Hand-over after the visit to the service company

They repair and build their own pump skids, trailers and pipe supports in regional depots. Brackets and gussets come from outside cutters and hold up repairs. They want a CNC plasma cutting table in each depot: one torch, driven over a fixed bed. They plan 40 a year.

What it has to do
- Torch travel 1600 x 3100 mm, to cover a whole 1500 x 3000 mm plate. The heaviest is 20 mm thick, about 710 kg.
- Rapid moves at 20 m/min. The torch lifter carries 4.5 kg at 4.5 m/min, over a stroke of at least 100 mm.
- Cut parts within 0.5 mm over 1 m.
- Plates are seldom flat. The torch must find the surface and hold its distance.
- Cut pieces tip up. The machine must pass over anything standing 80 mm above the bed, and a torch that hits something at full speed must survive.

Where it stands
- Bay of 5.3 x 2.7 m, with the operator's console in any position.
- Plates come by crane from above or by truck from either long side. Bed no higher than 850 mm.
- Dry mass up to 1300 kg, for the depots' forklifts.
- Grinding dust everywhere, and no extraction duct. Fume and slag must be caught at the table.

What it connects to
- A single-phase 230 V outlet, 10 A.
- Their own 65 A plasma source, which stands apart. It brings a torch with a 35 mm barrel on a 12 mm lead, a start contact, an arc-established contact and arc voltage divided 50:1.
- Their fitters change torch leads with the end fittings left on.

Safety
- Electrical equipment to EN 60204-1. Emergency stops within reach of the console and of both long sides. Nothing may restart by itself.

# The design

## What lies on the bed and what moves over it

A 1500 x 3000 x 20 mm plate weighs 4.5 m² x 157 kg/m² = 710 kg. Above it I allow 90 kg for the bridge and 25 kg for the head. With the head at one end, that side moves about 68 kg. At 2 m/s² it needs 68 x 2 = 136 N plus friction.

## Catching fume without a duct

A suction bed of 5.6 m² at 0.5 m/s needs 2.8 m³/s of air and a duct, which the depots lack. Water under the plate catches slag and much of the fume without either. The pan is folded from 3 mm steel, 1648 x 3428 mm inside, so the torch is over water at every end of its travel. Filled to 10 mm below the slats' tops it holds 5.65 x 0.142 = 0.80 m³.

Forty-two loose slats, 3 x 75 mm, stand 80 mm apart in three slotted carriers. The torch eats them, so they lift out. The slots stay bare, because the cutting current returns through them.

## A frame that carries water and plate

Five 80 x 80 x 4 mm bearers lie under the pan. Plate, water, pan and slats come to about 1850 kg. An inner bearer takes about a fifth, or 3.8 kN, which bends it by some 0.8 kN m over 1660 mm: about 30 MPa.

The feet stand outside the sills on 16 mm lugs. On an uneven floor two diagonal feet may carry all 2660 kg, 13 kN each. At 65 mm from the sill that gives 13,000 x 65 / 3413 mm³ = 248 MPa, so the lugs are S355 and the rest of the frame S235.

## Rails below the edge of the bed

Rails raised on side walls would block trucks. I put a size 20 rail on the outer face of each 120 x 150 mm rim tube, with the rack beneath it, teeth down, so that dirt falls out.

A welded frame isn't straight enough for rails, and milling it whole needs a machine with 4 m of travel. Instead, an 8 x 70 mm bright flat is set within 0.05 mm on jack screws. The 2 mm gap behind it is filled with steel-filled epoxy.

## Driving the bridge from both sides

With one driven side, play at blocks 250 mm apart grows nearly eightfold across the 1.9 m bridge. So both sides are driven, and each has its own home switch to square the bridge.

A 25 mm ball screw 3.6 m long whirls near 260 rpm. Even with a 25 mm lead that allows only 6.5 m/min. Rack and pinion has no such limit.

On a 50 mm pinion a 4.4 N m stepper alone pushes 176 N, and a 1.8° step is 0.79 mm. A 3:1 toothed belt raises this to 528 N, taken as 500 N, and cuts the step to 0.26 mm, which microstepping divides further. At 20 m/min the motor turns at 380 rpm and about half the force is left: 250 N a side against the 136 N plus friction needed. The cross axis has the same drive for 25 kg.

Each pinion sits in a block that swings about a pivot on the rack's pitch line, so the driving force can't turn the block. At 500 N the teeth push apart with 500 x tan 20° = 182 N. The spring gives 61 N/mm x 5.5 mm = 336 N. On the bridge the hanging motor takes back 2.3 x 9.81 x 221/62 = 80 N, and the rest of the unit a little more. A stop screw set to 1 mm keeps the teeth from jumping.

## The beam

The beam is 120 x 80 x 6 mm steel tube. A 25 kg head bends it 0.09 mm at mid-span (245 N x 1958³ / 48EI, with I = 2.1 million mm⁴). Rail and rack seats are milled after welding, when heat can no longer move them. A shim chosen in 0.05 mm steps fills the gap at each end plate.

## Finding the plate and surviving a collision

The lift runs on two size 15 rails. A 1.9 N m stepper on a 5 mm ball screw gives about 2000 N at standstill and an estimated 700 N at 4.5 m/min (900 rpm). Torch and slide need about 80 N.

That load turns the screw with 80 N x 5 mm / 6.28 = 64 N mm, so without current the lift may sink and catch a hand at the hot nozzle. A spring-applied brake of 1 N m on the motor's back closes whenever motor power is cut. A relay on the interface board opens it only while the lift's driver reports ready. The brake is 40 mm long, so the head cover leaves 60 mm above the motor, where 20 mm would do without it.

The torch floats 12 mm on its own small rail. When the tip touches, a switch trips after about 4 mm and sets the zero. Arc voltage then holds the height.

A rigid clamp would bend the torch in a collision. This one is held on three balls by magnets with an estimated 215 N. It tips at 215 x 29/251 = 25 N on the tip, or 20 N the other way, and one of three switches in series reports it. Braked with the full 250 N a side (250/68 = 3.7 m/s²), the bridge needs about 15 mm to stop from full speed (0.333² / (2 x 3.7)); the tip can swing about 23 mm, an estimate. That leaves 8 mm for the tip's travel until a switch opens and for the controller's delay, at 3.3 mm per 10 ms; both have to be worked out before release.

## Cables, torch lead and controls

Long chains run behind the cladding, towed by arms through a slot on each side. Motor and signal cables take the left chain, the torch lead the right. Over the beam they share one chain.

The lead is laid in sideways through 14 mm slots and split grommets. At the bridge end, the right housing and the tow arm's four screws come off first.

The cabinet has foam-sealed doors and filtered air. Grinding dust conducts and there is 230 V inside, so the doors' folded corners, whose small gaps would let some dust past the foam, are welded shut over a copper bar and dressed flush before painting. The port in the cabinet's back is packed with soft putty round its 17 cables. An interface board inside closes the source's start contact and reads its arc contact and arc voltage, isolated from the controller. The supplies give at most 48 x 20 + 24 x 5 = 1080 W. Three stop buttons, on the desk and on both bridge ends, lie in series in a safety relay that drops motor power and torch start and closes the lift's brake. Reset only gives the power back.

## Making forty a year

Forty sets don't pay for dies or moulds. The frame is sawn tube, welded. Covers are 1.5 mm sheet, laser-cut and folded. Aluminium is milled where bearings, balls or rails need true seats. Pinions are C45 with hardened teeth. Rails, racks, belts, chains, motors and, except for the interface board and the earth bar, electrics are bought.

## Building and servicing it

Weld and paint the frame, level it, and lower the pan in. Set the pads, then fit the long chains, side strips, front panel, rails and bridge. Wire the long chains before the rear and side panels go on, then fit and wire head, covers, cabinet and console. Pack the cabinet's port when its cables are in. With the bridge housings off, the side panels come off under the tow arms and their cables. The head's left cover is screwed on for access.

## Check against the brief

- Travel: met, 1620 x 3350 mm between buffers.
- Plate of 710 kg: met by calculation: bearers 30 of 235 MPa, lugs 248 of 355 MPa, and side sills between foot and first post at most 13,000 N x 360 mm / 28,000 mm³ = 167 of 235 MPa.
- 20 m/min: met by calculation.
- Lifter: met for 4.5 kg and 4.5 m/min by calculation; stroke 120 mm.
- 0.5 mm over 1 m: to be tested.
- Finding and following the surface: to be tested.
- 80 mm obstacles: met, 92 mm under the head with the torch raised.
- Collision: to be tested.
- Bay: met, 4.76 x 2.36 m over all positions of console and drain lever.
- Loading: met; the bridge parks at the rear, and the slats are 745 mm high.
- Dry mass: estimated 1150 kg, to be weighed.
- Fume and dust: to be tested.
- Supply: not shown yet. 1080 W out is 4.7 A at 230 V against 10 A; losses, power factor and inrush have to be added from the supplies' data sheets.
- Plasma source: barrel and lead fit; signals to be tested.
- Lead change: to be tested; the right side panel, right housing, tow arm and head covers are unscrewed first.
- Stops: met at the console. Missed along the long sides, where the buttons travel with the bridge and can be more than 3 m away. Before release each long side needs a pull-wire stop over its whole length, wired into the same safety relay; a run that the bridge housings, trucks and plates don't catch has to be worked out.
- No restart by itself, and EN 60204-1: to be tested.
- Forty a year: met without special tooling.

Weak spots that stay open until tests clear them or the buyer accepts them:
- With feet only at the corners, water and a full plate bend the sides by an estimated 1 mm or more. Height control has to follow; if it can't, each side needs a foot at mid-length.
- The steppers have no encoders, so lost steps go unseen; closed-loop motors and drivers would report them.
- Torch lead and signal cables lie side by side in the cross chain. If the arc disturbs the signals, these need screened cables or a chain of their own.
- The pan drains through a 20 mm bore, which takes an estimated 40 minutes; a wider pipe and valve would shorten that.

The model still lacks the pull-wire stops.

design.py (build123d, millimetres) builds the pieces and their assembly, and ends with product, the parts list, where each made piece names the folder of its shop programs. Its other words: bodies: what moves as one, the first standing still; joins: how the copies of a body hold; joints: a tree, each at 0 in the pose drawn; stops: copies that meet at the end of a range; loops: pins that close a linkage; couples: gears, screws, belts and cables; springs: their two ends; cables: drawn only; order: each copy with the way it comes from, and how far; show: about six seconds of the product at work; carries: the load of its use; yearly: how many are made in a year; spec: the ratings, loads, sizes and flows of such a product; drives: what moves each axis; tools: tool points with their payload. Part 1 of 5:

FILE: design.py
"""CNC plasma cutting table, 1600 x 3100 mm: a rack-driven bridge with one torch over a water bed."""
import math
from collections import defaultdict

from build123d import *


UP, DOWN, LEFT, RIGHT, FRONT, BACK = (0, 0, 1), (0, 0, -1), (-1, 0, 0), (1, 0, 0), (0, -1, 0), (0, 1, 0)
SIDES = {1: "right", -1: "left"}
CUT = Mode.SUBTRACT
PITCH = {3: 0.5, 4: 0.7, 5: 0.8, 6: 1, 8: 1.25, 16: 2}
CLEAR = {3: 3.4, 4: 4.5, 5: 5.5, 6: 6.6, 8: 9}
COUNTERBORE = {3: 6.5, 4: 8, 5: 10, 6: 11}
CLINCH_HOLE = 5.4  # for M4 clinch nuts
RIVET_NUT = {6: 9, 8: 11}  # their holes, in walls that are too thin to tap
TIGHT_6 = 5.97  # reamed seat of a pressed 6 mm pin or ball
TOOTHED_T, STUD_L = 0.7, 12  # lock washers and earth studs
SKIN = 1.5  # thickness of cladding, covers and cabinet
EDGE_BREAK = 0.3  # cut by hand on open edges of pieces that are too large to tumble


def row(count, pitch, middle=0):
    """Evenly spaced places about a middle."""
    return [middle + (k - (count - 1) / 2) * pitch for k in range(count)]


def square(across, along, middle=(0, 0)):
    """The four corners of a hole pattern."""
    return [(a, b) for a in row(2, across, middle[0]) for b in row(2, along, middle[1])]


def polar(radius, angle):
    return radius * math.cos(math.radians(angle)), radius * math.sin(math.radians(angle))


# Base: x from the centre line, y from the front face, z from the floor
BASE_W, BASE_L, BED_Z = 1900, 3900, 740
SIDE_X, MID_Y = BASE_W / 2, BASE_L / 2
RIM, RIM_W, RIM_WALL, TUBE_WALL, TUBE_R, CAP_T = 150, 120, 5, 4, 8, 10  # walls and caps
RIM_X, RIM_Z, UNDER_RIM, OPENING = SIDE_X - RIM_W / 2, BED_Z - RIM / 2, BED_Z - RIM, BASE_W - 2 * RIM_W
RIM_VENT_Y = 110
FRONT_TUBE, REAR_TUBE, REAR_TUBE_Y = 50, 150, 3565
SILL, SILL_TOP = 80, 132
SILL_Z, SPAN = SILL_TOP - SILL / 2, BASE_W - 2 * SILL
POST_W, POST_D, POST_H, POST_YS = 120, 40, UNDER_RIM - SILL_TOP, (430, 1880, 3610)
POST_X, POST_Z = (SPAN - POST_D) / 2, SILL_TOP + POST_H / 2
BEARER_YS = row(5, 720, 1710)
BRACE, BRACE_L = 40, 380
FOOT_X, FOOT_YS, LUG_W, LUG_T, FOOT_STUD_ZS = 1015, row(2, 3760, MID_Y), 80, 16, (28, 116)  # thickness of the lugs
FOOT_BOSS = (18, 50, 16)  # bore, diameter, height
PAD_T, PAD_W, PAD_Z = 8, 70, 695  # bright flat under rail and rack
GROUT_T, PAD_SCREWS, PAD_SCREW_Z, JACK_HOLES = 2, row(13, 320), 692, row(2, 60)  # the resin under it takes up the welded frame's errors
RAIL_X, RAIL_Z, RACK_Z = SIDE_X + GROUT_T + PAD_T, 715, 662
CLAD_L, PANEL_TOP, PANEL_SCREW_Z, BULGE, BULGE_ZS = 3825, 611, 603, 40, (180, 453, 527)
PANEL_R, SLOT_YS, SLOT_ZS = 10, (160, 3775), (556, 582)
SIDE_SCREWS, END_SCREWS, FRONT_SCREWS = row(7, 600), row(4, 460), row(2, 400, 275)
END_PEGS, PEG_IN, RETURN, STRIP_RETURN, SEAM = row(2, 1100), 22, 40, 10, 0.5
PANEL_BRACKET_T, PANEL_BRACKET_ZS = 10, (210, 425)
CABLE_TRAY_X, CABLE_TRAY_Y, CABLE_TRAY_W, CABLE_TRAY_H, CABLE_TRAY_L = -735, 1900, 140, 15, 1680  # two lengths meet on the middle cross member
LID_Y, LID_SCREW_Y = 3616, 3626
PAN_W, PAN_L, PAN_T, PAN_R, PAN_Y = OPENING - 6, 3428, 3, 5, 1770  # the torch stays over water at every end of its travel
PAN_H, PAN_LIP = RIM + 1, 30  # the lips lie on the frame, on 1 mm of sealant that is left undrawn
SLAT_T, SLAT_H, SLAT_L, SLAT_YS, SLAT_SEAT, SLAT_TOP = 3, 75, PAN_W - 10, row(42, 80), 40, UNDER_RIM + PAN_H + PAN_T + 1
CARRIER_T, CARRIER_XS = 5, row(3, 640)
DRAIN_D, DRAIN_WALL, DRAIN_FLANGE_T, DRAIN_AT, DRAIN_DROP, DRAIN_R, DRAIN_RUN = 26.9, 3.2, 5, (300, 3300), 170, 90, 550
VALVE_BORE, PIPE_THREAD, PIPE_PITCH = 20, 26.44, 1.814  # G3/4
VALVE_WINDOW = (-102, 28, -26, 40)  # about the pipe: the rear panel comes off over the valve and its lever
SOCKETS, MAIN_SWITCH_AT = {"torch": (910, 342), "control": (-600, 340), "mains": (-450, 340), "work": (600, 340)}, (-450, 680)
SOCKET_FLANGES, SOCKET_FLANGE_T = {"torch": (44, 47), "control": (28, 29), "mains": (44, 47)}, 4  # cut-out and square of four M4, as on an IEC 60309 inlet
PANEL_HOLE, NOTCH_W, NOTCH_TO, LOCK_FLATS = 22.5, 3.2, 13, 20.1  # IEC 60947-5-1 with its key notch; the usual cut-out of a cam lock
SWITCH_L, RESET_L = 40, 26  # behind the panel's face
EARTH_HOLES, PANEL_EARTH, PAN_EARTH = row(4, 30), (-400, 340), (DRAIN_AT[0] - 29, DRAIN_AT[1], UNDER_RIM - DRAIN_FLANGE_T)
SHEET = (1300, 2810, 6)
SHEET_Y = 1495

# Profile guides: rail width, height, screw, seat of its head; block width, length, top, holes along and across, screw
GUIDES = {20: (20, 17.5, 5, 9, 44, 77.5, 30, 36, 32, 5), 15: (15, 15, 4, 9.7, 34, 61.4, 28, 26, 26, 4), 12: (12, 8, 3, 3.5, 27, 45.4, 13, 20, 20, 3)}
LONG_RAIL_HOLES, CROSS_RAIL_HOLES, LIFT_RAIL_HOLES, FLOAT_RAIL_HOLES = row(65, 60), row(30, 60), row(4, 60), row(4, 25)
CROSS_RAIL_L, LIFT_RAIL_L, FLOAT_RAIL_L = 1800, 250, 100
LONG_RAIL_BORES, LONG_RACK_BORES = (6, 9.5), (6, 10)  # hole and counterbore for M5, as HGR20 rails and drilled racks are sold

# Reducers: x along the rack from the pinion, y toward the rack, z along the shafts from the rack's seat
MODULE, PINION_TEETH, BACKLASH = 2, 25, 0.1
PINION_R, RACK, RACK_HOLE_Y, RACK_SEAT = MODULE * PINION_TEETH / 2, 20, 10.5, 13
LONG_RACK_TEETH, CROSS_RACK_TEETH, LONG_RACK_HOLES, CROSS_RACK_HOLES = 552, 280, row(28, 125), row(14, 125)
PINION_ZS, PINION_HUB, PINION_SET_Z = (1, 20, 29), 32, 24.5
SHAFT_D, SHAFT_COLLAR, SHAFT_END, SHAFT_THREAD_L = 15, 19, 131, 11
KEY, KEY_L, KEY_ZS, KEY_DEPTH, KEYWAY_TOP = 5, 20, (15, 117), 3, 9.8
CARRIER_ZS = (30, 42)  # the end plate or shelf that carries the reducer
BLOCK_ZS, BLOCK_HALF, BLOCK_SCREWS, SHOULDER_D = (44, 102), 21, square(31, 31), 26
BEARING_D, BEARING_W, BEARING_ZS = 32, 9, (48, 93)  # 6002
SPACER_L, INNER_SPACER, OUTER_SPACER = BEARING_ZS[1] - BEARING_ZS[0] - BEARING_W, (15.2, 19), (27, 31.8)
PIVOT, PIVOT_D, PIVOT_COLLAR, PIVOT_BORE, PIVOT_TOP, BUSH_D, BUSH_L = (-62, PINION_R), 13.96, 22, 8.5, 102.2, 18, 15
MOTOR_PLATE_T, BELT_ZS, PULLEY_ZS = 6, (115.5, 130.5), (113, 133)
LONG_MOTOR, CROSS_MOTOR = (159.3, 0), (81.2, 216)  # distance and angle from the pinion, for belts 525-5M and 375-5M
NEMA34, NEMA34_HOLES, NEMA34_PILOT, NEMA23, NEMA23_HOLES, NEMA23_PILOT = 86, 69.6, 73, 57, 47.14, 38.1
SPRING_D, SPRING_WIRE, SPRING_COILS, SPRING_L, SPRING_FREE, SPRING_Z = 18, 3, 4, 24, 29.5, 58
SPRING_POST_T = 12
NEMA34_FLANGE, BELT_SETTING = 10, 4  # the motor's pilot and screws slide this far in their slots to tension the belt
BEARING_SEAT, JOURNAL, SHAFT_SLIP = BEARING_D - 0.02, SHAFT_D + 0.01, SHAFT_D - 0.02  # N7 and m5; shoulders and spacers hold both rings along the shaft
SPRING_POST_Y = -BLOCK_HALF - SPRING_L - SPRING_POST_T / 2
SPRING_POST_HOLES = [(x, SPRING_POST_Y) for x in row(2, 19)]
GUARD_HALF, GUARD_YS, GUARD_R, GUARD_SCREWS, GUARD_SUNK = 44, (-40, PINION_R - 6), PINION_R + 6, [(x, -30) for x in row(2, 74)], 9
SWING, STOP_GAP, STOP_SCREW_L = 0.9, 1, 45  # degrees until the stop screw is met, which is set to this gap and locked by its nut

# Bridge: y from the beam's front face, z from its underside
BEAM_Y, BEAM_Z, BEAM_D, BEAM_H = 3570, 850, 120, 80
BEAM_WALL, BEAM_R, BEAM_SEAT, SHIM_T = 6, 9, 1, 1  # the seats of rails and rack are milled this deep
BRIDGE_RANGE = (-3330, 20)
PLATE_X, PLATE_T, FLANGE_T = RAIL_X + CARRIER_ZS[0], CARRIER_ZS[1] - CARRIER_ZS[0], 10
FLANGE_X, FLANGE_EDGES = PLATE_X - SHIM_T - FLANGE_T, (-30, 130, -38, 88)
FLANGE_SCREWS, FLANGE_DOWELS, BEAM_PORT = [(-17, 65), (-17, -24), (50, -24), (116, -24)], [(-17, 20), (83, -24)], (70, 40)
LONG_BLOCK_YS, LONG_PINION = (-20, 230), (40, RACK_Z - PINION_R - BEAM_Z)
CROSS_RAIL_ZS, CROSS_RACK_Y, BEAM_OUTLET_X, BEAM_INLET = row(2, 46, BEAM_H / 2), 92.5, -190, (-915, 78)
BEAM_RIB, RACK_SEAT_Y = CROSS_RAIL_ZS[1] - CROSS_RAIL_ZS[0] - GUIDES[15][0], 88  # both rails are pushed against the rib between their seats
RACK_GAP = 3  # a housing's open edge runs this far clear of the long rack
HOUSING_XS, HOUSING_KNEES, HOUSING_SEAM = (RAIL_X + RACK + RACK_GAP, 1068, 1102), (-60, -138), -160
HOUSING = [(-65, -280), (-65, 100), (145, 100), (295, -125), (295, -275), (268, -308), (-45, -308)]
HOUSING_SCREWS = [((-65, 60), FRONT), ((-65, -225), FRONT), ((-30, 100), UP), ((120, 100), UP)]
HOUSING_GAP, HOUSING_STOP_X, HOUSING_STOP_DOWN = 2, 1028, 70  # play behind the end plate; the stop button's place on the rear slant
EARTH_SCREW = (20, -70)
TOW_T, TOW_Z, TOW_YS, TOW_TIP, TOW_PIVOT_Y, TOW_CABLE_Y, TOW_SCREW_YS = 6, -290, (-45, 150), 885, -48, 90, (-33, 5, 126, 142)
STOP_W, STOP_T, STOP_X, STOP_DROP = 40, 6, 915, 26
CROSS_STOP_W = 25  # the cross pinion swings clear of the left stop and its weld
BUFFERS = {"Long": (25, 20, 6), "Cross": (16, 15, 5)}  # diameter, height, stud
SENSOR_H, SENSOR_GAP, SENSOR_HOLES, SENSOR_SEAT = 12, 2, row(2, 13), 8
HOME_RUN = 15  # each target slides over its switch this far before the buffer
CROSS_SWITCH_Y = 78
CROSS_TRAY_XS, BRACKET_T, TRAY_BRACKET_XS, LEAD_WAY = (-50, 975), 5, row(3, 380, 420), (215, 30)
LEAD_SLOT = 14  # the torch lead is laid in from the side, with torch and plug on it

LINK, LINK_H, LINK_W, CHAIN_R, LINK_BEND = 77, 50, 68, 90, 54
YOKE_H, YOKE_T, YOKE_HOLES = 38, 2.5, [(48, -14), (48, 14)]
TRAY_W, TRAY_T, ANCHOR_HOLES = 80, 2, [(10, -14), (10, 14)]
LONG_CHAIN_AT, LONG_LINKS, LONG_TRAY_YS = (910, 1900, 342), 27, (100, 2020)
CROSS_CHAIN_AT, CROSS_LINKS, CROSS_PIVOT_X = (52, 199, 109), 17, 80

# Head: x from the torch, y from the carriage plate's front face, z from the head's lower edge
HEAD_X, HEAD_Y, HEAD_Z, CROSS_TRAVEL = -415, BEAM_SEAT - 40, -10, 1620
CROSS_RANGE, LIFT_RANGE, FLOAT_RANGE = (-CROSS_TRAVEL / 2 - HEAD_X, CROSS_TRAVEL / 2 - HEAD_X), (-25, 95), (0, 12)
HEAD_HALF, CARRIAGE_T, CARRIAGE_TOP, SLIDE_T = 82, 12, 255, 10
HEAD_COVER = [(-140, -2), (-160, 100), (-160, 312), (-135, 403), (45, 403), (55, 280), (173, 280), (156, 120), (14, 120), (14, -2)]
JOG_BUTTONS, COVER_LIP_Z = [(-30, 312), (-30, 242)], 35
WINDOW_HALF, WINDOW_Y, WINDOW_Z = 38, -76, 345  # room for the torch to tip every way in a collision
TORCH_Y, TORCH_D, TORCH_TIP, TORCH_L, POINTER_AT, LEAD_AT, LEAD_TOP = -110, 35, -80, 570, (28, -118), (-44, 256), 660
# The mechanism under the head's cover
GUIDE_XS, LIFT_RAIL_Z, LIFT_BLOCK_ZS, RISER_T = row(2, 90), 130, (63, 127), 20
COVER_SCREWS, SHELF_COVER_SCREW, HEAD_CABLE_XS = [(6, 27), (6, 190)], (135, 126), row(3, 8, -61)
COVER_GAP, COVER_FLANGE, COVER_FLANGE_ZS, COVER_FLANGE_SCREWS = 1, 16, (125, 290), [(-151, 140), (-151, 275)]
SPATTER_T, SPATTER_FRONT, SPATTER_SCREWS = 2, -70, [(x, CARRIAGE_T / 2) for x in row(3, 72)]
TONGUE_XS, TONGUE_Y, TOW_BRACKET_T, TOW_BRACKET_XS, PLATE_BEND_R = (-40, 20), 180, 6, row(2, 36, -10), 8
SHELF_Z, SHAFT_WAY, SHELF_SCREW_XS, CROSS_PINION = 120, 24, (22, 45, 68), (31, CROSS_RACK_Y - HEAD_Y - PINION_R)
CHEEK_X, CHEEK_ZS, CHEEK_YS = 74, (146, 172), (42, 76)
STRIKER_AT, STRIKER_T, STRIKER_H = (55, 59), 15, 27
SCREW_Y, SUPPORT_W, SUPPORT_XS, LOWER_SUPPORT_ZS, UPPER_SUPPORT_ZS, CAP_SCREWS = -20, 54, row(2, 42), (14, 34), (210, 224), square(29, 30)
NUT_ZS, NUT_SCREWS, NUT_BLOCK_SCREWS = (59, 89), [polar(16, a) for a in (30, 150, 210, 330)], square(38, 16, (0, 74))
MOUNT_XS, COUPLING_Z, BEARING_CAP_T = row(2, 70), 228, 3
LIFT_BRAKE = (54, 40)  # diameter and length, on the motor's back
SUPPORT_BORE, SCREW_END = 29.98, 10.005  # N7 and k5, for the 10 x 30 bearings
LIFT_Y, LIFT_ZS = -GUIDES[15][6] - RISER_T, (32, CARRIAGE_TOP - LIFT_RANGE[1])
FLOAT_Y, FLOAT_Z, FLOAT_ZS, FLOAT_RAIL_Z = LIFT_Y - SLIDE_T - GUIDES[12][6], 122, (95, 235), 108
FLOAT_PIN, FLOAT_SENSOR, TARGET_W, TARGET_T, TARGET_ZS = (-24, 127), (45, 127), 14, 8, (98, 120)
TARGET_Y = FLOAT_Y - 0.5 - TARGET_T / 2  # it passes its switch at 1.5
TARGET_SCREWS = [(TARGET_Y, z) for z in row(2, 12, sum(TARGET_ZS) / 2)]
LIFT_SENSOR, STRIP_AT, STRIP_HOLES = (-71, 240), (42, 242), row(2, 36)
FLAG_T, FLAG_SCREWS, RISER_W = 2, row(2, 12), 35
SEAT_GAP = 0.5  # between the holder and its plate, and between their magnets: only the three balls touch
HOLDER_W, HOLDER_H, HOLDER_FRONT, HOLDER_BACK, SLIT = 76, 70, -25, FLOAT_Y - SLIDE_T - SEAT_GAP - TORCH_Y, 2
HOLDER_Z, CLAMP_X, CLAMP_ZS, POINTER_CLAMP_Z, POINTER_CLAMP_H, POINTER_TOP = FLOAT_ZS[1] - HOLDER_H / 2, -28, row(2, 40), 73, 16, 30
MAGNETS, BALLS, BALL_SEAT, SEAT_SWITCH_L = square(46, 22), [(-31, -29), (31, -29), (0, 29)], 5.5, 16
SEAT_SWITCHES = [(-x, -z) for x, z in BALLS]  # whichever two balls the holder tips on, one lies 27 mm or more from their line

# Cabinet: x from its middle, y from its back, z from its floor
CABINET_AT, CABINET_W, CABINET_D, CABINET_H, BEVEL = (-555, -SKIN, 133), 700, 214, 472, (105, 50)
DOORWAY_W, DOORWAY_ZS, DOOR_GAP, DOOR_D = 654, (29, 396), 2, 15
DOOR_W, DOOR_H, DOOR_Z = DOORWAY_W / 2 - 1.5 * DOOR_GAP, DOORWAY_ZS[1] - DOORWAY_ZS[0] - 2 * DOOR_GAP, sum(DOORWAY_ZS) / 2
HINGE_ZS, HINGE_T, HINGE_SCREW_X, HINGE_SCREW_ZS, LOCK_X = row(2, 250), 5, 13, row(2, 20), 40
# The inside and the left wall of the cabinet
CABINET_BOLT_XS, CABINET_BOLT_ZS, CABINET_PORT, PORT_D = row(2, 370), (60, 360), (-280, 425), 50
PORT_PLACES = [(x, z) for z in (0, -9, 9) for x in row(4, -9)] + [(0, 17), (0, -17), (9, 17), (-9, 17), (9, -17)]
PORT_CABLES = [7] * 6 + [4, 4, 6, 4, 4, 4, 3, 8, 4, 4, 5]  # their diameters, in the order in which wire_machine draws them
PLATE_STANDOFFS, PLATE_FACE, MOUNTING_T, TAB_L, TAB_HOLE, TAB_XS = square(610, 325, (0, DOOR_Z)), -16, 4, 66, 56, row(2, 22)
GASKET_W, GASKET_T, GASKET_SQUEEZE = 10, 6, 2
SEAL_Y, SEAL_HALF, SEAL_ZS = DOOR_D + GASKET_T - GASKET_SQUEEZE - CABINET_D, DOORWAY_W / 2 - GASKET_W, (DOORWAY_ZS[0] + GASKET_W, DOORWAY_ZS[1] - GASKET_W)
SEAL_TOP, TAB_ZS, LOCK_L = 429.4, (SKIN, 431.3), CABINET_D + SEAL_Y + MOUNTING_T + 0.2
UPPER_ROW, DUCT_Z, DIN_Z, DEVICE_HOLES = 308, 205, 110, row(2, 140)
DRIVER_XS, CONTROLLER_X, BOARD_X, PC_X = row(4, 60, -170), 80, 180, 280
BOARD_SIZE, BOARD_HOLES, BOARD_Y = (90, 80, 1.6), square(80, 70), -22
DIN_UNITS = {"Mains terminals": (-260, 50, 50, 50, 6), "Breaker": (-200, 36, 85, 76, 2), "Contactor": (-140, 45, 78, 92, 4), "Safety relay": (-80, 45, 100, 113, 6),
             "Supply 24 V": (-40, 32, 124, 110, 4), "Supply 48 V": (80, 110, 125, 155, 8), "Fuse terminals": (180, 48, 60, 64, 6),
             "Signal terminals": (260, 96, 50, 50, 16)}  # x, width, height, depth, poles
STRIP_SCREW_XS = row(3, 300)
FAN_AT, OUTLET_AT, FAN_HOLES, FILTER_T, FILTER_MAT = (-105, 120), (220, -105), 105, 8, (96, 6)
DOOR_EARTH = (60, SKIN, -165)
EARTH_LOOP_X, EARTH_LOOP_YS = 150, (62, 36)  # from a door's hinge and face: the slack that lets its earth lead follow it through 180 degrees

# Console: x and y from the swivel, z from the tray's underside
ARM_X, ARM_REACH, ARM_SLOPE, ARM_W, ARM_H, ARM_WALL, ARM_ZS, ARM_PLATE_W, ARM_PLATE_T = -925, 400, 36, 40, 50, 3, (643, 707), 150, 10
ARM_BOLTS = square(36, 74, (-837, 666))  # the first two go into the rim's cap, the others into the front tube
ARM_POST, ARM_POST_ZS, ARM_CAP_T = (50, 100), (897, 1035), 6
ARM_RISE = ARM_REACH * math.tan(math.radians(ARM_SLOPE))
ARM_L = math.hypot(ARM_REACH, ARM_RISE)
SWIVEL_Y, SWIVEL_ANGLE, SWIVEL_RANGE = -ARM_PLATE_T - ARM_REACH - ARM_POST[1] / 2, 31, (-60, 30)
SWIVEL_PIN_D, SWIVEL_PIN_H, SWIVEL_PIN_R = 16, 16, 37
HUB_D, HUB_H, HUB_SPIGOT, HUB_BORE, HUB_L, HUB_NECK, HUB_THREAD, FRICTION_T = 46, 15, 26, 18, 24, 7, 25, 2
FRICTION_D, KEYED_T, HUB_KEYWAY = 42, 2, 2
DISC_SPRING, DISC_SPRINGS, DISC_CONE, DISC_PRESSED = (25.5, 41.6, 0.5), 4, 0.25, 0.3  # nested; pressed from a cone of 0.9 they give about 400 N
RESET_AT, DESK_STOP_AT, DESK_GROMMET_AT = (SWIVEL_Y - 26, 930), (140, -5), (80, -5)
TRAY_Z = ARM_POST_ZS[1] + ARM_CAP_T + FRICTION_T + HUB_H
DESK_W, DESK_T, DESK_BACK, DESK_KNEE, DESK_L, DESK_SLOPE = 555, 6, 50, -58, 140, 10
HANDLE_D, HANDLE_X, HANDLE_YS, HANDLE_H, HANDLE_R = 10, 266, (30, -175), 36, 15
STAND_FOOT, STAND_LEAN, STAND_NECK, STAND_HEAD, MONITOR_LEAN, VESA_UP, VESA = (12, 48), 29, 117, 255, 6, 190, 100
LIP = 6  # keeps keyboard and mouse on the slope
MONITOR = (470, 300, 45)


# Features that many pieces share

def facing(point, way, x_dir=None):
    """The place whose z points along way."""
    return Location(Plane(origin=point, x_dir=x_dir, z_dir=way))


def outline(corners, plane=Plane.XY):
    """A sketch through corners (a, b), or (a, b, radius) where they are rounded."""
    with BuildSketch() as sketch:
        Polygon(*[c[:2] for c in corners], align=None)
        for a, b, radius in (c for c in corners if len(c) == 3):
            fillet(sketch.vertices().sort_by_distance((a, b, 0))[0], radius)
    return plane * sketch.sketch


def rounded(corners, radius):
    return [c if len(c) == 3 else (*c, radius) for c in corners]


def oblong(a0, a1, b0, b1, radius=0):
    corners = [(a0, b0), (a1, b0), (a1, b1), (a0, b1)]
    return rounded(corners, radius) if radius else corners


def prism(corners, axis, start, end, mode=Mode.ADD):
    """Extrudes an outline along x (corners are y, z), y (x, z) or z (x, y)."""
    plane, way = {"x": (Plane.YZ.offset(start), RIGHT), "y": (Plane.XZ.offset(-start), BACK), "z": (Plane.XY.offset(start), UP)}[axis]
    extrude(outline(corners, plane), end - start, dir=way, mode=mode)


def block(x0, x1, y0, y1, z0, z1, mode=Mode.ADD):
    with Locations((x0, y0, z0)):
        Box(x1 - x0, y1 - y0, z1 - z0, align=Align.MIN, mode=mode)


def pins(diameter, points, way, length, mode=Mode.ADD):
    with Locations(*[facing(p, way) for p in points]):
        Cylinder(diameter / 2, length, align=(Align.CENTER, Align.CENTER, Align.MIN), mode=mode)


def holes(diameter, points, way, depth):
    pins(diameter, points, way, depth, CUT)


def blind_threads(size, points, way, depth):
    """Tapped holes whose core is drilled three pitches deeper."""
    holes(size, points, way, depth)
    holes(size - PITCH[size], points, way, depth + 3 * PITCH[size])


def sunk_holes(size, points, way, depth, sunk, bores=None):
    clear, counterbore = bores or (CLEAR[size], COUNTERBORE[size])
    holes(clear, points, way, depth)
    holes(counterbore, points, way, sunk)


def keyed_hole(place, depth):
    """The hole of a panel device, with the notch that keeps it from turning."""
    with BuildSketch(Plane(place)) as sketch:
        Circle(PANEL_HOLE / 2)
        Rectangle(NOTCH_W, NOTCH_TO, align=(Align.CENTER, Align.MIN))
    extrude(sketch.sketch, -depth, mode=CUT)


def air_slots(plane, depth):
    """The slots of a 120 mm fan or filter, and its four screw holes."""
    with BuildSketch(plane) as sketch:
        with Locations(*[(0, b) for b in row(9, 10)]):
            SlotOverall(90, 6)
        with Locations(*square(FAN_HOLES, FAN_HOLES)):
            Circle(CLEAR[4] / 2)
    extrude(sketch.sketch, depth, mode=CUT)


def turned(profile):
    """Revolves corners (diameter, z) about z."""
    revolve(outline([(d / 2, z) for d, z in profile], Plane.XZ), Axis.Z)


def sleeve(bore, diameter, z0, z1):
    turned([(bore, z0), (diameter, z0), (diameter, z1), (bore, z1)])


def folded(line, thickness, radius=None):
    """The section of a sheet that lies to the left of a line; the inside radius is one thickness unless it is given."""
    radius = radius or thickness
    ways = [math.atan2(b[1] - a[1], b[0] - a[0]) for a, b in zip(line, line[1:])]
    near, far = [], []
    for (a, b), before, after in zip(line, ways[:1] + ways, ways + ways[-1:]):
        turn = math.remainder(after - before, math.tau)
        da, db = polar(thickness / math.cos(turn / 2), math.degrees(before + turn / 2) + 90)
        radii = [(), ()] if abs(turn) < 1e-9 else [(radius + thickness,), (radius,)][::1 if turn > 0 else -1]
        near.append((a, b, *radii[0]))
        far.append((a + da, b + db, *radii[1]))
    return near + far[::-1]


def break_edges(part, thickness, size):
    """Chamfers a sheet's cut edges on both faces, round holes apart; size 0 leaves the blank as it comes off the laser."""
    normals = defaultdict(list)
    for face in part.faces():
        for edge in face.edges():
            normals[edge].append(face.normal_at(edge @ 0.5))
    sharp = [edge for edge, pair in normals.items() if pair[0].get_angle(pair[-1]) > 45]
    if size:
        chamfer([edge for edge in sharp if not edge.is_closed and abs(edge.length - thickness) > 1e-6], size)


def box_tube(width, height, wall, length, radius=TUBE_R):
    """A hollow section along x, about the origin."""
    prism(oblong(-width / 2, width / 2, -height / 2, height / 2, radius), "x", -length / 2, length / 2)
    prism(oblong(wall - width / 2, width / 2 - wall, wall - height / 2, height / 2 - wall, radius - wall), "x", -length / 2, length / 2, CUT)


def mitred_tube(width, height, wall, length, start, end, radius=TUBE_R):
    """A hollow section whose ends are sawn at these angles about z; length is that of its axis."""
    box_tube(width, height, wall, length + 2 * width, radius)
    first, last = (width * math.tan(math.radians(a)) for a in (start, end))
    prism([(-length / 2 - first, -width), (length / 2 - last, -width), (length / 2 + last, width), (-length / 2 + first, width)], "z", -height, height, Mode.INTERSECT)


def hexagon(across_flats, z0, z1, mode=Mode.ADD):
    prism([polar(across_flats / math.sqrt(3), 60 * k) for k in range(6)], "z", z0, z1, mode)


def other_hand(piece):
    with BuildPart() as part:
        mirror(piece, Plane.YZ)
    return part.part


def shifted(points, by):
    return [(a + by[0], b + by[1]) for a, b in points]


def upright(points, y):
    """Places (x, z) on a face at that y."""
    return [(x, y, z) for x, z in points]


def block_holes(size, middles):
    """The screw places of guide blocks, (along, across) the rail."""
    return [p for middle in middles for p in square(*GUIDES[size][7:9], middle)]


LONG_BLOCK_SCREWS = block_holes(20, [(y, RAIL_Z - BEAM_Z) for y in LONG_BLOCK_YS])
CROSS_BLOCK_SCREWS = block_holes(15, [(x, z - HEAD_Z) for x in GUIDE_XS for z in CROSS_RAIL_ZS])
LIFT_BLOCK_SCREWS = block_holes(15, [(x, z) for x in GUIDE_XS for z in LIFT_BLOCK_ZS])


# The welded frame

def make_rim_tube():
    with BuildPart() as part:
        box_tube(RIM_W, RIM, RIM_WALL, BASE_L - 2 * CAP_T)
        holes(5, [(x, -RIM_W / 2, PANEL_SCREW_Z - RIM_Z) for x in SIDE_SCREWS], BACK, RIM_WALL)
        holes(6, [(x, -RIM_W / 2, PAD_SCREW_Z - RIM_Z) for x in PAD_SCREWS], BACK, RIM_WALL)
        holes(25, [(x, 0, -RIM / 2) for x in row(2, BASE_L - 2 * RIM_VENT_Y)], UP, RIM_WALL)  # vents and cable way
    return part.part


def make_rim_cap():
    with BuildPart() as part:
        prism(oblong(-RIM_W / 2, RIM_W / 2, -RIM / 2, RIM / 2, TUBE_R), "y", 0, CAP_T)
        holes(5, [(0, 0, PANEL_SCREW_Z - RIM_Z)], BACK, CAP_T)
    return part.part


def make_console_cap():
    with BuildPart() as part:
        add(make_rim_cap())
        holes(8, [(x + RIM_X, 0, z - RIM_Z) for x, z in ARM_BOLTS[:2]], BACK, CAP_T)
        holes(26, [(ARM_X + RIM_X, 0, ARM_ZS[1] - RIM_Z)], BACK, CAP_T)  # cable way
    return part.part


def make_front_tube():
    with BuildPart() as part:
        box_tube(FRONT_TUBE, RIM, RIM_WALL, OPENING)
        holes(5, [(x, -FRONT_TUBE / 2, PANEL_SCREW_Z - RIM_Z) for x in FRONT_SCREWS], BACK, RIM_WALL)
        holes(RIVET_NUT[8], [(x, -FRONT_TUBE / 2, z - RIM_Z) for x, z in ARM_BOLTS[2:]], BACK, RIM_WALL)
        holes(10, [(0, 0, -RIM / 2)], UP, RIM_WALL)  # vent
    return part.part


def make_rear_tube():
    with BuildPart() as part:
        box_tube(REAR_TUBE, RIM, RIM_WALL, OPENING)
        holes(5, [(x, LID_SCREW_Y - REAR_TUBE_Y, RIM / 2) for x in END_SCREWS], DOWN, RIM_WALL)
        holes(10, [(0, 0, -RIM / 2)], UP, RIM_WALL)  # vent
    return part.part


def make_side_sill():
    with BuildPart() as part:
        mitred_tube(SILL, SILL, TUBE_WALL, BASE_L - SILL, 45, -45)
    return part.part


def make_end_sill():
    with BuildPart() as part:
        mitred_tube(SILL, SILL, TUBE_WALL, BASE_W - SILL, 45, -45)
        holes(RIVET_NUT[6], [(x, PEG_IN - SILL / 2, SILL / 2) for x in END_PEGS], DOWN, TUBE_WALL)
    return part.part


def make_cross_member():
    with BuildPart() as part:
        box_tube(POST_W, SILL, TUBE_WALL, SPAN)
        holes(RIVET_NUT[6], [(x, 0, SILL / 2) for x in EARTH_HOLES], DOWN, TUBE_WALL)  # vents; in the rear member they take the earth bar's rivet nuts
    return part.part


def make_bearer():
    with BuildPart() as part:
        box_tube(SILL, SILL, TUBE_WALL, SPAN)
    return part.part


def make_post():
    with BuildPart() as part:
        box_tube(POST_W, POST_D, TUBE_WALL, POST_H)
        holes(10, [(0, 0, POST_D / 2)], DOWN, TUBE_WALL)  # vent
    return part.part


def make_cabinet_post():
    with BuildPart() as part:
        box_tube(POST_W, POST_D, TUBE_WALL, POST_H)
        holes(RIVET_NUT[8], [(CABINET_AT[2] + z - POST_Z, 0, POST_D / 2) for z in CABINET_BOLT_ZS], DOWN, TUBE_WALL)
    return part.part


def make_brace():
    with BuildPart() as part:
        mitred_tube(BRACE, BRACE, TUBE_WALL, BRACE_L, 45, -45)
        holes(10, [(0, 0, BRACE / 2)], DOWN, TUBE_WALL)  # vent
    return part.part


def make_rail_pad():
    """It is match-drilled through its own rail and rack, and the three stay a set."""
    with BuildPart() as part:
        block(-MID_Y, MID_Y, -PAD_W / 2, PAD_W / 2, 0, PAD_T)
        chamfer(part.faces().filter_by(Axis.X).edges(), EDGE_BREAK)
        holes(5, [(x, RAIL_Z - PAD_Z, 0) for x in LONG_RAIL_HOLES] + [(x, RACK_Z + RACK_HOLE_Y - PAD_Z, 0) for x in LONG_RACK_HOLES], UP, PAD_T)
        holes(CLEAR[6], [(x, PAD_SCREW_Z - PAD_Z, 0) for x in PAD_SCREWS], UP, PAD_T)
        holes(5, [(x, y, 0) for x in PAD_SCREWS for y in JACK_HOLES], UP, PAD_T)
    return part.part


def make_pad_grout():
    with BuildPart() as part:
        block(-MID_Y, MID_Y, -PAD_W / 2, PAD_W / 2, -GROUT_T, 0)
        holes(CLEAR[6], [(x, PAD_SCREW_Z - PAD_Z, 0) for x in PAD_SCREWS], DOWN, GROUT_T)
    return part.part


def make_foot_lug():
    root = SIDE_X - SILL + 10 - FOOT_X
    with BuildPart() as part:
        prism([(root, -LUG_W / 2), (32, -LUG_W / 2, 35), (32, LUG_W / 2, 35), (root, LUG_W / 2)], "z", -LUG_T, 0)
        holes(16, [(0, 0, 0)], DOWN, LUG_T)
    return part.part


def make_foot_boss():
    return ring(*FOOT_BOSS)


def make_panel_bracket():
    """Reaches from a post under the chain's tray to the side panel; x runs from that panel."""
    (low, high), post = PANEL_BRACKET_ZS, POST_X + POST_D / 2 - SIDE_X - BULGE
    with BuildPart() as part:
        prism([(post, low - 15), (0, low - 15, 3), (0, high + 15, 3), (-35, high + 15, 10), (-35, low + 35, 20), (post, low + 35)], "y", -PANEL_BRACKET_T / 2, PANEL_BRACKET_T / 2)
        blind_threads(5, [(0, 0, z) for z in PANEL_BRACKET_ZS], LEFT, 11)
    return part.part


def make_long_stop():
    foot, tip = -STOP_DROP, STOP_W - STOP_DROP
    with BuildPart() as part:
        prism([(foot, 0), (tip, 0), (tip, -STOP_T), (foot + STOP_T, -STOP_T), (foot + STOP_T, -STOP_W), (foot, -STOP_W)], "x", -25, 25)
        holes(BUFFERS["Long"][2], [(0, 0)], DOWN, STOP_T)
    return part.part


def make_cross_stop():
    with BuildPart() as part:
        block(-CROSS_STOP_W / 2, CROSS_STOP_W / 2, -10, 10, -STOP_T, 0)
        holes(BUFFERS["Cross"][2], [(0, 0)], DOWN, STOP_T)
    return part.part


LONG_PAD_H = UNDER_RIM - BEAM_Z - TOW_Z - TOW_T - SENSOR_GAP - SENSOR_H
CROSS_PAD_H = HEAD_Z + SHELF_Z - BEAM_H - SENSOR_GAP - SENSOR_H


def switch_pad(height):
    with BuildPart() as part:
        block(-15, 15, -8, 8, -height, 0)
        holes(3, [(x, 0) for x in SENSOR_HOLES], DOWN, height)
    return part.part


def make_long_switch_pad():
    return switch_pad(LONG_PAD_H)


def make_cross_switch_pad():
    return switch_pad(CROSS_PAD_H)


def chain_tray(start, end, height, edge_break=0):
    """A channel under a chain; x runs from the first pivot toward the bend."""
    with BuildPart() as part:
        prism(folded([(-TRAY_W / 2, height), (-TRAY_W / 2, -TRAY_T), (TRAY_W / 2, -TRAY_T), (TRAY_W / 2, height)], TRAY_T), "x", start, end)
        break_edges(part, TRAY_T, edge_break)
        holes(CLEAR[5], [(x - LINK, y, 0) for x, y in ANCHOR_HOLES], DOWN, TRAY_T)
    return part.part


def make_long_tray():
    return chain_tray(LONG_CHAIN_AT[1] - LONG_TRAY_YS[1], LONG_CHAIN_AT[1] - LONG_TRAY_YS[0], 38)


def make_cross_tray(edge_break=EDGE_BREAK):
    return chain_tray(*[x - CROSS_CHAIN_AT[0] for x in CROSS_TRAY_XS], 12, edge_break)


def make_cable_tray(edge_break=EDGE_BREAK):
    half = CABLE_TRAY_W / 2
    with BuildPart() as part:
        prism(folded([(-half, CABLE_TRAY_H), (-half, 0), (half, 0), (half, CABLE_TRAY_H)], TRAY_T), "x", *row(2, CABLE_TRAY_L))
        break_edges(part, TRAY_T, edge_break)
        holes(8, [(x, y, 0) for x in row(4, 380) for y in row(2, CABLE_TRAY_W - 40)], UP, TRAY_T)  # for cable ties; they also drain it
        if edge_break:
            chamfer([edge for edge in part.edges() if edge.is_closed], edge_break)
    return part.part


def make_earth_bar():
    with BuildPart() as part:
        block(-60, 60, -12.5, 12.5, 0, 5)
        holes(CLEAR[6], [(x, 0, 0) for x in EARTH_HOLES], UP, 5)
    return part.part


# The water bed

def make_pan(edge_break=EDGE_BREAK):
    right = [(PAN_W / 2, 0), (PAN_W / 2, PAN_H), (PAN_W / 2 + PAN_LIP, PAN_H)]
    with BuildPart() as part:
        prism(folded([(-x, z) for x, z in right[::-1]] + right, PAN_T, PAN_R), "y", -PAN_L / 2, PAN_L / 2)
        break_edges(part, PAN_T, edge_break)
        holes(DRAIN_D - 2 * DRAIN_WALL, [(DRAIN_AT[0], DRAIN_AT[1] - PAN_Y, 0)], UP, PAN_T)
    return part.part


def make_pan_end(edge_break=EDGE_BREAK):
    """y runs outward from the pan's end."""
    half, waist = PAN_W / 2, PAN_H / 2
    with BuildPart() as part:
        prism([(-half, waist), (-half, 0, PAN_R + PAN_T), (half, 0, PAN_R + PAN_T), (half, waist)], "y", 0, PAN_T)
        prism(folded([(PAN_T, waist), (PAN_T, PAN_H), (PAN_T + PAN_LIP, PAN_H)], PAN_T, PAN_R), "x", -half, half)
        break_edges(part, PAN_T, edge_break)
    return part.part


def make_slat_carrier(edge_break=EDGE_BREAK):
    floor = SLAT_TOP - SLAT_H - UNDER_RIM - PAN_T
    with BuildPart() as part:
        block(-CARRIER_T / 2, CARRIER_T / 2, 20 - PAN_L / 2, PAN_L / 2 - 20, 0, floor + SLAT_SEAT)
        break_edges(part, CARRIER_T, edge_break)
        with Locations(*[(0, y, floor + SLAT_SEAT) for y in SLAT_YS]):
            Box(CARRIER_T, SLAT_T + 0.6, 2 * SLAT_SEAT, mode=CUT)
        holes(40, [(-CARRIER_T / 2, y, 0) for y in row(8, 400)], RIGHT, CARRIER_T)  # the water passes here
    return part.part


def make_slat():
    with BuildPart() as part:
        Box(SLAT_L, SLAT_T, SLAT_H)
    return part.part


def make_drain_flange():
    return ring(DRAIN_D + 0.2, 80, DRAIN_FLANGE_T)


def make_drain_pipe():
    with BuildPart() as part:
        with BuildLine():
            FilletPolyline((0, 0, 0), (0, 0, -DRAIN_DROP), (0, DRAIN_RUN, -DRAIN_DROP), radius=DRAIN_R)
        with BuildSketch():
            Circle(DRAIN_D / 2)
            Circle(DRAIN_D / 2 - DRAIN_WALL, mode=CUT)
        sweep()
        with BuildSketch(Plane((0, DRAIN_RUN, -DRAIN_DROP), z_dir=FRONT)):
            Circle(DRAIN_D)
            Circle(PIPE_THREAD / 2, mode=CUT)
        extrude(amount=20, mode=CUT)
    return part.part


# Cladding

def flank(x, top):
    """The line of the side cladding, from the sill upward."""
    return [(x, SILL_TOP), (x + BULGE, BULGE_ZS[0]), (x + BULGE, BULGE_ZS[1]), (x, BULGE_ZS[2]), (x, top)]


def make_side_panel_right(edge_break=EDGE_BREAK):
    """The slot is open at the top, so the panel comes off under the tow arm and its cables."""
    with BuildPart() as part:
        prism(folded([(-RETURN, SILL_TOP), *flank(SKIN, SLOT_ZS[1] - SEAM)], SKIN, PANEL_R), "y", SEAM - MID_Y, CLAD_L - SEAM - MID_Y)
        prism(oblong(*[y - MID_Y for y in SLOT_YS], SLOT_ZS[0], PANEL_TOP, 3), "x", 0, SKIN, CUT)
        break_edges(part, SKIN, edge_break)
        holes(CLEAR[5], [(BULGE, y - MID_Y, z) for y in POST_YS for z in PANEL_BRACKET_ZS], RIGHT, SKIN)
    return part.part


def make_side_panel_left(edge_break=EDGE_BREAK):
    return other_hand(make_side_panel_right(edge_break))


def make_side_strip_right(edge_break=EDGE_BREAK):
    """Above the slot; its edge is folded in, so that the cables pass under a round face."""
    with BuildPart() as part:
        prism(folded([(SKIN - STRIP_RETURN, SLOT_ZS[1]), (SKIN, SLOT_ZS[1]), (SKIN, PANEL_TOP)], SKIN), "y", SEAM - MID_Y, CLAD_L - SEAM - MID_Y)
        break_edges(part, SKIN, edge_break)
        holes(CLEAR[5], [(0, y, PANEL_SCREW_Z) for y in SIDE_SCREWS], RIGHT, SKIN)
    return part.part


def make_side_strip_left(edge_break=EDGE_BREAK):
    return other_hand(make_side_strip_right(edge_break))


def end_panel_face(top, hole, reach):
    """The face of an end panel, with two tabs that lie on the sill and have a hole at that reach."""
    right = flank(SIDE_X + SKIN, top)
    prism(right + [(-x, z) for x, z in right[::-1]], "y", -SKIN, 0)
    for x in END_PEGS:
        block(x - 52, x + 52, -SKIN, 0, SILL_TOP, SILL_TOP + 5, CUT)
        prism(folded([(-SKIN, SILL_TOP + 10), (-SKIN, SILL_TOP), (reach + RETURN - PEG_IN, SILL_TOP)], SKIN), "x", x - 50, x + 50)
    holes(hole, [(x, reach, SILL_TOP) for x in END_PEGS], UP, SKIN)


def make_front_panel(edge_break=EDGE_BREAK):
    x0, _, z0 = CABINET_AT
    with BuildPart() as part:
        end_panel_face(PANEL_TOP, 11, PEG_IN)
        break_edges(part, SKIN, edge_break)
        holes(CLEAR[5], [(x, 0, PANEL_SCREW_Z) for x in FRONT_SCREWS + [RIM_X]], FRONT, SKIN)
        holes(CLEAR[8], [(x0 + x, 0, z0 + z) for x in CABINET_BOLT_XS for z in CABINET_BOLT_ZS], FRONT, SKIN)
        holes(PORT_D, [(x0 + CABINET_PORT[0], 0, z0 + CABINET_PORT[1])], FRONT, SKIN)
    return part.part


def make_rear_panel(edge_break=EDGE_BREAK):
    """y runs from its outer face."""
    half, top, face = OPENING / 2 - 2, BED_Z + SKIN, CLAD_L + SKIN
    with BuildPart() as part:
        end_panel_face(UNDER_RIM - 2, CLEAR[6], BASE_L - PEG_IN - face)
        prism(folded([(0, UNDER_RIM - 2), (0, top), (LID_Y - face, top)], SKIN), "x", -half, half)
        prism(rounded(shifted(oblong(*VALVE_WINDOW), (DRAIN_AT[0], UNDER_RIM - DRAIN_DROP)), 6), "y", -SKIN, 0, CUT)
        break_edges(part, SKIN, edge_break)
        holes(CLEAR[5], [(x, LID_SCREW_Y - face, top) for x in END_SCREWS], DOWN, SKIN)
        for name, (cut_out, pitch) in SOCKET_FLANGES.items():
            holes(cut_out, upright([SOCKETS[name]], 0), FRONT, SKIN)
            holes(CLEAR[4], upright(square(pitch, pitch, SOCKETS[name]), 0), FRONT, SKIN)
        for point in upright([SOCKETS["work"], MAIN_SWITCH_AT], 0):
            keyed_hole(facing(point, BACK, LEFT), SKIN)
        holes(CLEAR[5], upright([PANEL_EARTH], 0), FRONT, SKIN)
    return part.part


# The bridge

def make_beam():
    half, front, top = FLANGE_X, -BEAM_D / 2, BEAM_H / 2
    with BuildPart() as part:
        box_tube(BEAM_D, BEAM_H, BEAM_WALL, 2 * half, BEAM_R)
        for zs in ((-top, -BEAM_RIB / 2), (BEAM_RIB / 2, top)):
            block(-half, half, front, front + BEAM_SEAT, *zs, CUT)
        block(-half, half, front + RACK_SEAT_Y, -front, top - BEAM_SEAT, top, CUT)
        holes(4, [(x, front, z - top) for x in CROSS_RAIL_HOLES for z in CROSS_RAIL_ZS], BACK, BEAM_WALL)
        holes(5, [(x, front + CROSS_RACK_Y + RACK_HOLE_Y, top) for x in CROSS_RACK_HOLES], DOWN, BEAM_WALL)
        holes(25, [(BEAM_OUTLET_X, -front, 0)], FRONT, BEAM_WALL)
        holes(10, [(BEAM_INLET[0], front + BEAM_INLET[1], top)], DOWN, BEAM_WALL)  # for the home switch's lead
    return part.part


def make_beam_flange():
    with BuildPart() as part:
        prism(oblong(*FLANGE_EDGES, 5), "z", 0, FLANGE_T)
        holes(8, FLANGE_SCREWS, UP, FLANGE_T)
        holes(6, FLANGE_DOWELS, UP, FLANGE_T)
        holes(56, [BEAM_PORT], UP, FLANGE_T)
    return part.part


def make_flange_shim():
    """Its thickness is chosen, in steps of 0.05, to fill the gap that is measured between flange and end plate."""
    with BuildPart() as part:
        prism(oblong(*FLANGE_EDGES, 5), "z", 0, SHIM_T)
        holes(CLEAR[8], FLANGE_SCREWS, UP, SHIM_T)
        holes(CLEAR[6], FLANGE_DOWELS, UP, SHIM_T)
        holes(56, [BEAM_PORT], UP, SHIM_T)
    return part.part


def make_tray_bracket():
    top, tip = CROSS_CHAIN_AT[2] - LINK_H / 2 - TRAY_T, CROSS_CHAIN_AT[1] + TRAY_W / 2
    with BuildPart() as part:
        prism([(BEAM_D, 10), (tip, 10, 10), (tip, top), (tip - TRAY_W, top), (BEAM_D, BEAM_H - 10)], "x", -BRACKET_T / 2, BRACKET_T / 2)
        holes(25, [(-BRACKET_T / 2, *LEAD_WAY)], RIGHT, BRACKET_T)
        block(-BRACKET_T / 2, BRACKET_T / 2, LEAD_WAY[0], tip, *row(2, LEAD_SLOT, LEAD_WAY[1]), CUT)
    return part.part


def make_end_plate():
    """x is the bridge's y, and y its z."""
    front, top, back = HOUSING[1][0] + SKIN, HOUSING[1][1] - SKIN, HOUSING[3][0] - SKIN - HOUSING_GAP
    foot = TOW_Z + TOW_T
    with BuildPart() as part:
        prism(rounded([(front, foot, 10), (65, foot), (65, -262), (118, -262), (118, foot, 2), (150, foot, 2), (150, -164),
                       (back, -164), (back, -132), (270, -100), (140, -100), (140, top), (front, top)], 6), "z", 0, PLATE_T)
        holes(CLEAR[5], LONG_BLOCK_SCREWS + shifted(SPRING_POST_HOLES, LONG_PINION), UP, PLATE_T)
        holes(CLEAR[8], FLANGE_SCREWS, UP, PLATE_T)
        holes(TIGHT_6, FLANGE_DOWELS, UP, PLATE_T)
        holes(5, [EARTH_SCREW, *shifted(GUARD_SCREWS, LONG_PINION)], UP, PLATE_T)
        blind_threads(6, [(y, foot, PLATE_T / 2) for y in TOW_SCREW_YS], BACK, 12)
        holes(8, shifted([PIVOT], LONG_PINION), UP, PLATE_T)
        holes(56, [BEAM_PORT], UP, PLATE_T)
        holes(58, [LONG_PINION], UP, PLATE_T)
        for (a, b), (_, da, db) in HOUSING_SCREWS:
            blind_threads(4, [(a - da * SKIN, b - db * SKIN, PLATE_T / 2)], (-da, -db, 0), 10)
    return part.part


def make_tow_arm():
    """Screwed under the end plate, it reaches through the slot in the cladding, tows the chain and meets the buffers."""
    with BuildPart() as part:
        prism(oblong(TOW_TIP, PLATE_X + PLATE_T + 3, *TOW_YS, 3), "z", -TOW_T / 2, TOW_T / 2)
        prism(oblong(TOW_TIP - 20, SIDE_X - 2, TOW_CABLE_Y - 28, TOW_CABLE_Y + 28, 8), "z", -TOW_T / 2, TOW_T / 2, CUT)
        holes(5, [(LONG_CHAIN_AT[0] + across, TOW_PIVOT_Y + along, -TOW_T / 2) for along, across in YOKE_HOLES], UP, TOW_T)
        holes(CLEAR[6], [(PLATE_X + PLATE_T / 2, y, -TOW_T / 2) for y in TOW_SCREW_YS], UP, TOW_T)
        holes(CLEAR[6], [(SIDE_X + 20, y, -TOW_T / 2) for y in row(2, 64, TOW_CABLE_Y)], UP, TOW_T)  # for the cable tie
    return part.part

def housing_line(low, high):
    """The inside of a housing's face, from the top down; x from its open side."""
    narrow, wide = (x - HOUSING_XS[0] - SKIN for x in HOUSING_XS[1:])
    return [(narrow, high), (narrow, HOUSING_KNEES[0]), (wide, HOUSING_KNEES[1]), (wide, low)]


def housing_wall(line):
    prism(folded(line, SKIN), "x", 0, HOUSING_XS[2] - HOUSING_XS[0] - SKIN)
    for (y, z), way in HOUSING_SCREWS:
        holes(CLEAR[4], [(PLATE_X + PLATE_T / 2 - HOUSING_XS[0], y, z)], -Vector(way), SKIN)


def square_slant(of_face):
    """Where the slanted face meets the slanted wall, each sheet's edge is square to that sheet."""
    _, (x0, z0), (x1, z1), _ = housing_line(0, 0)
    (y2, z2), (y3, z3) = HOUSING[2:4]
    face, wall = Vector(z0 - z1, 0, x1 - x0).normalized(), Vector(0, z2 - z3, y3 - y2).normalized()
    start, end = (Vector(x0 + (x1 - x0) * (z - z0) / (z1 - z0) + of_face * SKIN / face.X, y2 + (y3 - y2) * (z - z2) / (z3 - z2), z) for z in (z0 - 1, z3 + 1))
    plane = Plane(start, end - start, face if of_face else -wall)
    extrude(outline(oblong(0, (end - start).length, 0, SKIN), plane), 2 * SKIN, both=True, mode=CUT)


def make_housing_face_right(edge_break=EDGE_BREAK):
    with BuildPart() as part:
        prism(folded(housing_line(-320, 110), SKIN), "y", -80, 310)
        prism(rounded(HOUSING, 2 * SKIN), "x", 0, 130, Mode.INTERSECT)
        break_edges(part, SKIN, edge_break)
        square_slant(of_face=True)
    return part.part


def make_housing_face_left(edge_break=EDGE_BREAK):
    return other_hand(make_housing_face_right(edge_break))


def housing_stop(side):
    """The place of the stop button on a housing's rear slant; x from its open side."""
    top, foot = (Vector(side * (HOUSING_STOP_X - HOUSING_XS[0]), *corner) for corner in HOUSING[2:4])
    down = (foot - top).normalized()
    return facing(top + down * HOUSING_STOP_DOWN, Vector(RIGHT).cross(down), LEFT)


def make_housing_band_right(edge_break=EDGE_BREAK):
    top, upper, lower, bottom = housing_line(-320, 110)
    with BuildPart() as part:
        housing_wall([(HOUSING[3][0], HOUSING_SEAM), *HOUSING[3:0:-1], (HOUSING[1][0], HOUSING_SEAM)])
        prism([top, (*upper, 2 * SKIN), (*lower, SKIN), bottom, (140, -320), (140, 110)], "y", -80, 310, CUT)
        break_edges(part, SKIN, edge_break)
        square_slant(of_face=False)
        keyed_hole(housing_stop(1), SKIN)
    return part.part


def make_housing_band_left(edge_break=EDGE_BREAK):
    return other_hand(make_housing_band_right(edge_break))


def make_housing_trough_right(edge_break=EDGE_BREAK):
    with BuildPart() as part:
        housing_wall([(HOUSING[0][0], HOUSING_SEAM), HOUSING[0], *HOUSING[:3:-1], (HOUSING[4][0], HOUSING_SEAM)])
        break_edges(part, SKIN, edge_break)
    return part.part


def make_housing_trough_left(edge_break=EDGE_BREAK):
    return other_hand(make_housing_trough_right(edge_break))


# The belt reducers

def make_swing_block_right():
    half, (x, y), (low, high) = BLOCK_HALF, PIVOT, BLOCK_ZS
    with BuildPart() as part:
        prism([(-half, -half, 4), (half, -half, 4), (half, half, 4), (x + 10, y + 14, 12), (x - 14, y + 14, 13), (x - 14, y - 14, 11), (-half, 2, 11)], "z", low, high)
        holes(SHOULDER_D, [(0, 0, high)], DOWN, high - low)
        holes(BEARING_SEAT, [(0, 0, high)], DOWN, high - BEARING_ZS[0])
        holes(BUSH_D, [(x, y, high)], DOWN, high - low)
        lead_in(part, high, (round(BEARING_SEAT, 2), BUSH_D))
        blind_threads(5, [(*p, high) for p in BLOCK_SCREWS], DOWN, 12)
    return part.part


def make_swing_block_left():
    return other_hand(make_swing_block_right())


def lead_in(part, z, diameters):
    """Chamfers the mouths of the bores of these diameters at that height."""
    mouths = part.edges().filter_by(GeomType.CIRCLE).filter_by_position(Axis.Z, z - 0.01, z + 0.01)
    chamfer([e for e in mouths if e.is_closed and round(2 * e.radius, 2) in diameters], 0.5)


def motor_plate(corners, motor):
    """Carries the NEMA 34 motor in slots along the belt, and shuts the bearings into the swing block."""
    with BuildPart() as part:
        prism(rounded(corners, 5), "z", 0, MOTOR_PLATE_T)
        holes(SHOULDER_D, [(0, 0)], UP, MOTOR_PLATE_T)
        holes(CLEAR[5], BLOCK_SCREWS, UP, MOTOR_PLATE_T)
        with BuildSketch():
            for width, points in ((NEMA34_PILOT + 0.4, [polar(*motor)]), (6, square(NEMA34_HOLES, NEMA34_HOLES, polar(*motor)))):
                with Locations(*points):
                    SlotCenterToCenter(BELT_SETTING, width, rotation=motor[1])
        extrude(amount=MOTOR_PLATE_T, mode=CUT)
    return part.part


def make_long_motor_plate():
    x, half = LONG_MOTOR[0], NEMA34 / 2 + 3
    return motor_plate([(-24, -24), (x - half, -half), (x + half, -half), (x + half, half), (x - half, half), (-24, 24)], LONG_MOTOR)


def make_cross_motor_plate():
    (x, y), half = polar(*CROSS_MOTOR), NEMA34 / 2 + 1
    return motor_plate([(x - half, y - half), (x + half, y - half), (24, -24), (24, 24), (-24, 24), (-48, y + half), (x - half, y + half)], CROSS_MOTOR)


def make_pinion():
    low, teeth_top, top = PINION_ZS
    pressure = math.radians(20)
    base, root, tip = PINION_R * math.cos(pressure), PINION_R - 1.25 * MODULE, PINION_R + MODULE

    def half_tooth(radius):
        roll = math.acos(base / max(radius, base))
        return math.degrees((math.pi * MODULE / 2 - BACKLASH) / (2 * PINION_R) + math.tan(pressure) - pressure - math.tan(roll) + roll)

    radii = [base + (tip - base) * (k / 4) ** 1.5 for k in range(5)]
    with BuildPart() as part:
        with BuildSketch(Plane.XY.offset(low)):
            with BuildLine():
                for angle in (360 * k / PINION_TEETH for k in range(PINION_TEETH)):
                    for side in SIDES:
                        Line(polar(root, angle + side * half_tooth(base)), polar(base, angle + side * half_tooth(base)))
                        Spline(*[polar(r, angle + side * half_tooth(r)) for r in radii])
                    ThreePointArc(*[polar(tip, angle + k * half_tooth(tip)) for k in (-1, 0, 1)])
                    Line(polar(root, angle + half_tooth(base)), polar(root, angle + 360 / PINION_TEETH - half_tooth(base)))
            make_face()
        extrude(amount=teeth_top - low, dir=UP)
        turned([(0, teeth_top), (PINION_HUB, teeth_top), (PINION_HUB, top - 0.5), (PINION_HUB - 1, top), (0, top)])
        holes(SHAFT_D, [(0, 0, low)], UP, top)
        block(0, KEYWAY_TOP, -KEY / 2, KEY / 2, low, top, CUT)
        holes(4, [(-PINION_HUB / 2, 0, PINION_SET_Z)], RIGHT, 10)
    return part.part


SHAFT_PROFILE = [(SHAFT_SLIP - 1, PINION_ZS[0]), (SHAFT_SLIP, PINION_ZS[0] + 0.5), (SHAFT_SLIP, PINION_ZS[2]), (SHAFT_COLLAR, PINION_ZS[2]), (SHAFT_COLLAR, BEARING_ZS[0]),
                 (JOURNAL, BEARING_ZS[0]), (JOURNAL, BLOCK_ZS[1]), (SHAFT_SLIP, BLOCK_ZS[1]), (SHAFT_SLIP, SHAFT_END - 0.5), (SHAFT_SLIP - 1, SHAFT_END)]


def make_pinion_shaft():
    with BuildPart() as part:
        turned([(0, PINION_ZS[0]), *SHAFT_PROFILE, (0, SHAFT_END)])
        with BuildSketch(Plane.YZ.offset(SHAFT_D / 2 - KEY_DEPTH)):
            with Locations(*[(0, z) for z in KEY_ZS]):
                SlotOverall(KEY_L, KEY, rotation=90)  # DIN 6885
        extrude(amount=KEY, mode=CUT)
        blind_threads(5, [(0, 0, SHAFT_END)], DOWN, SHAFT_THREAD_L)
    return part.part
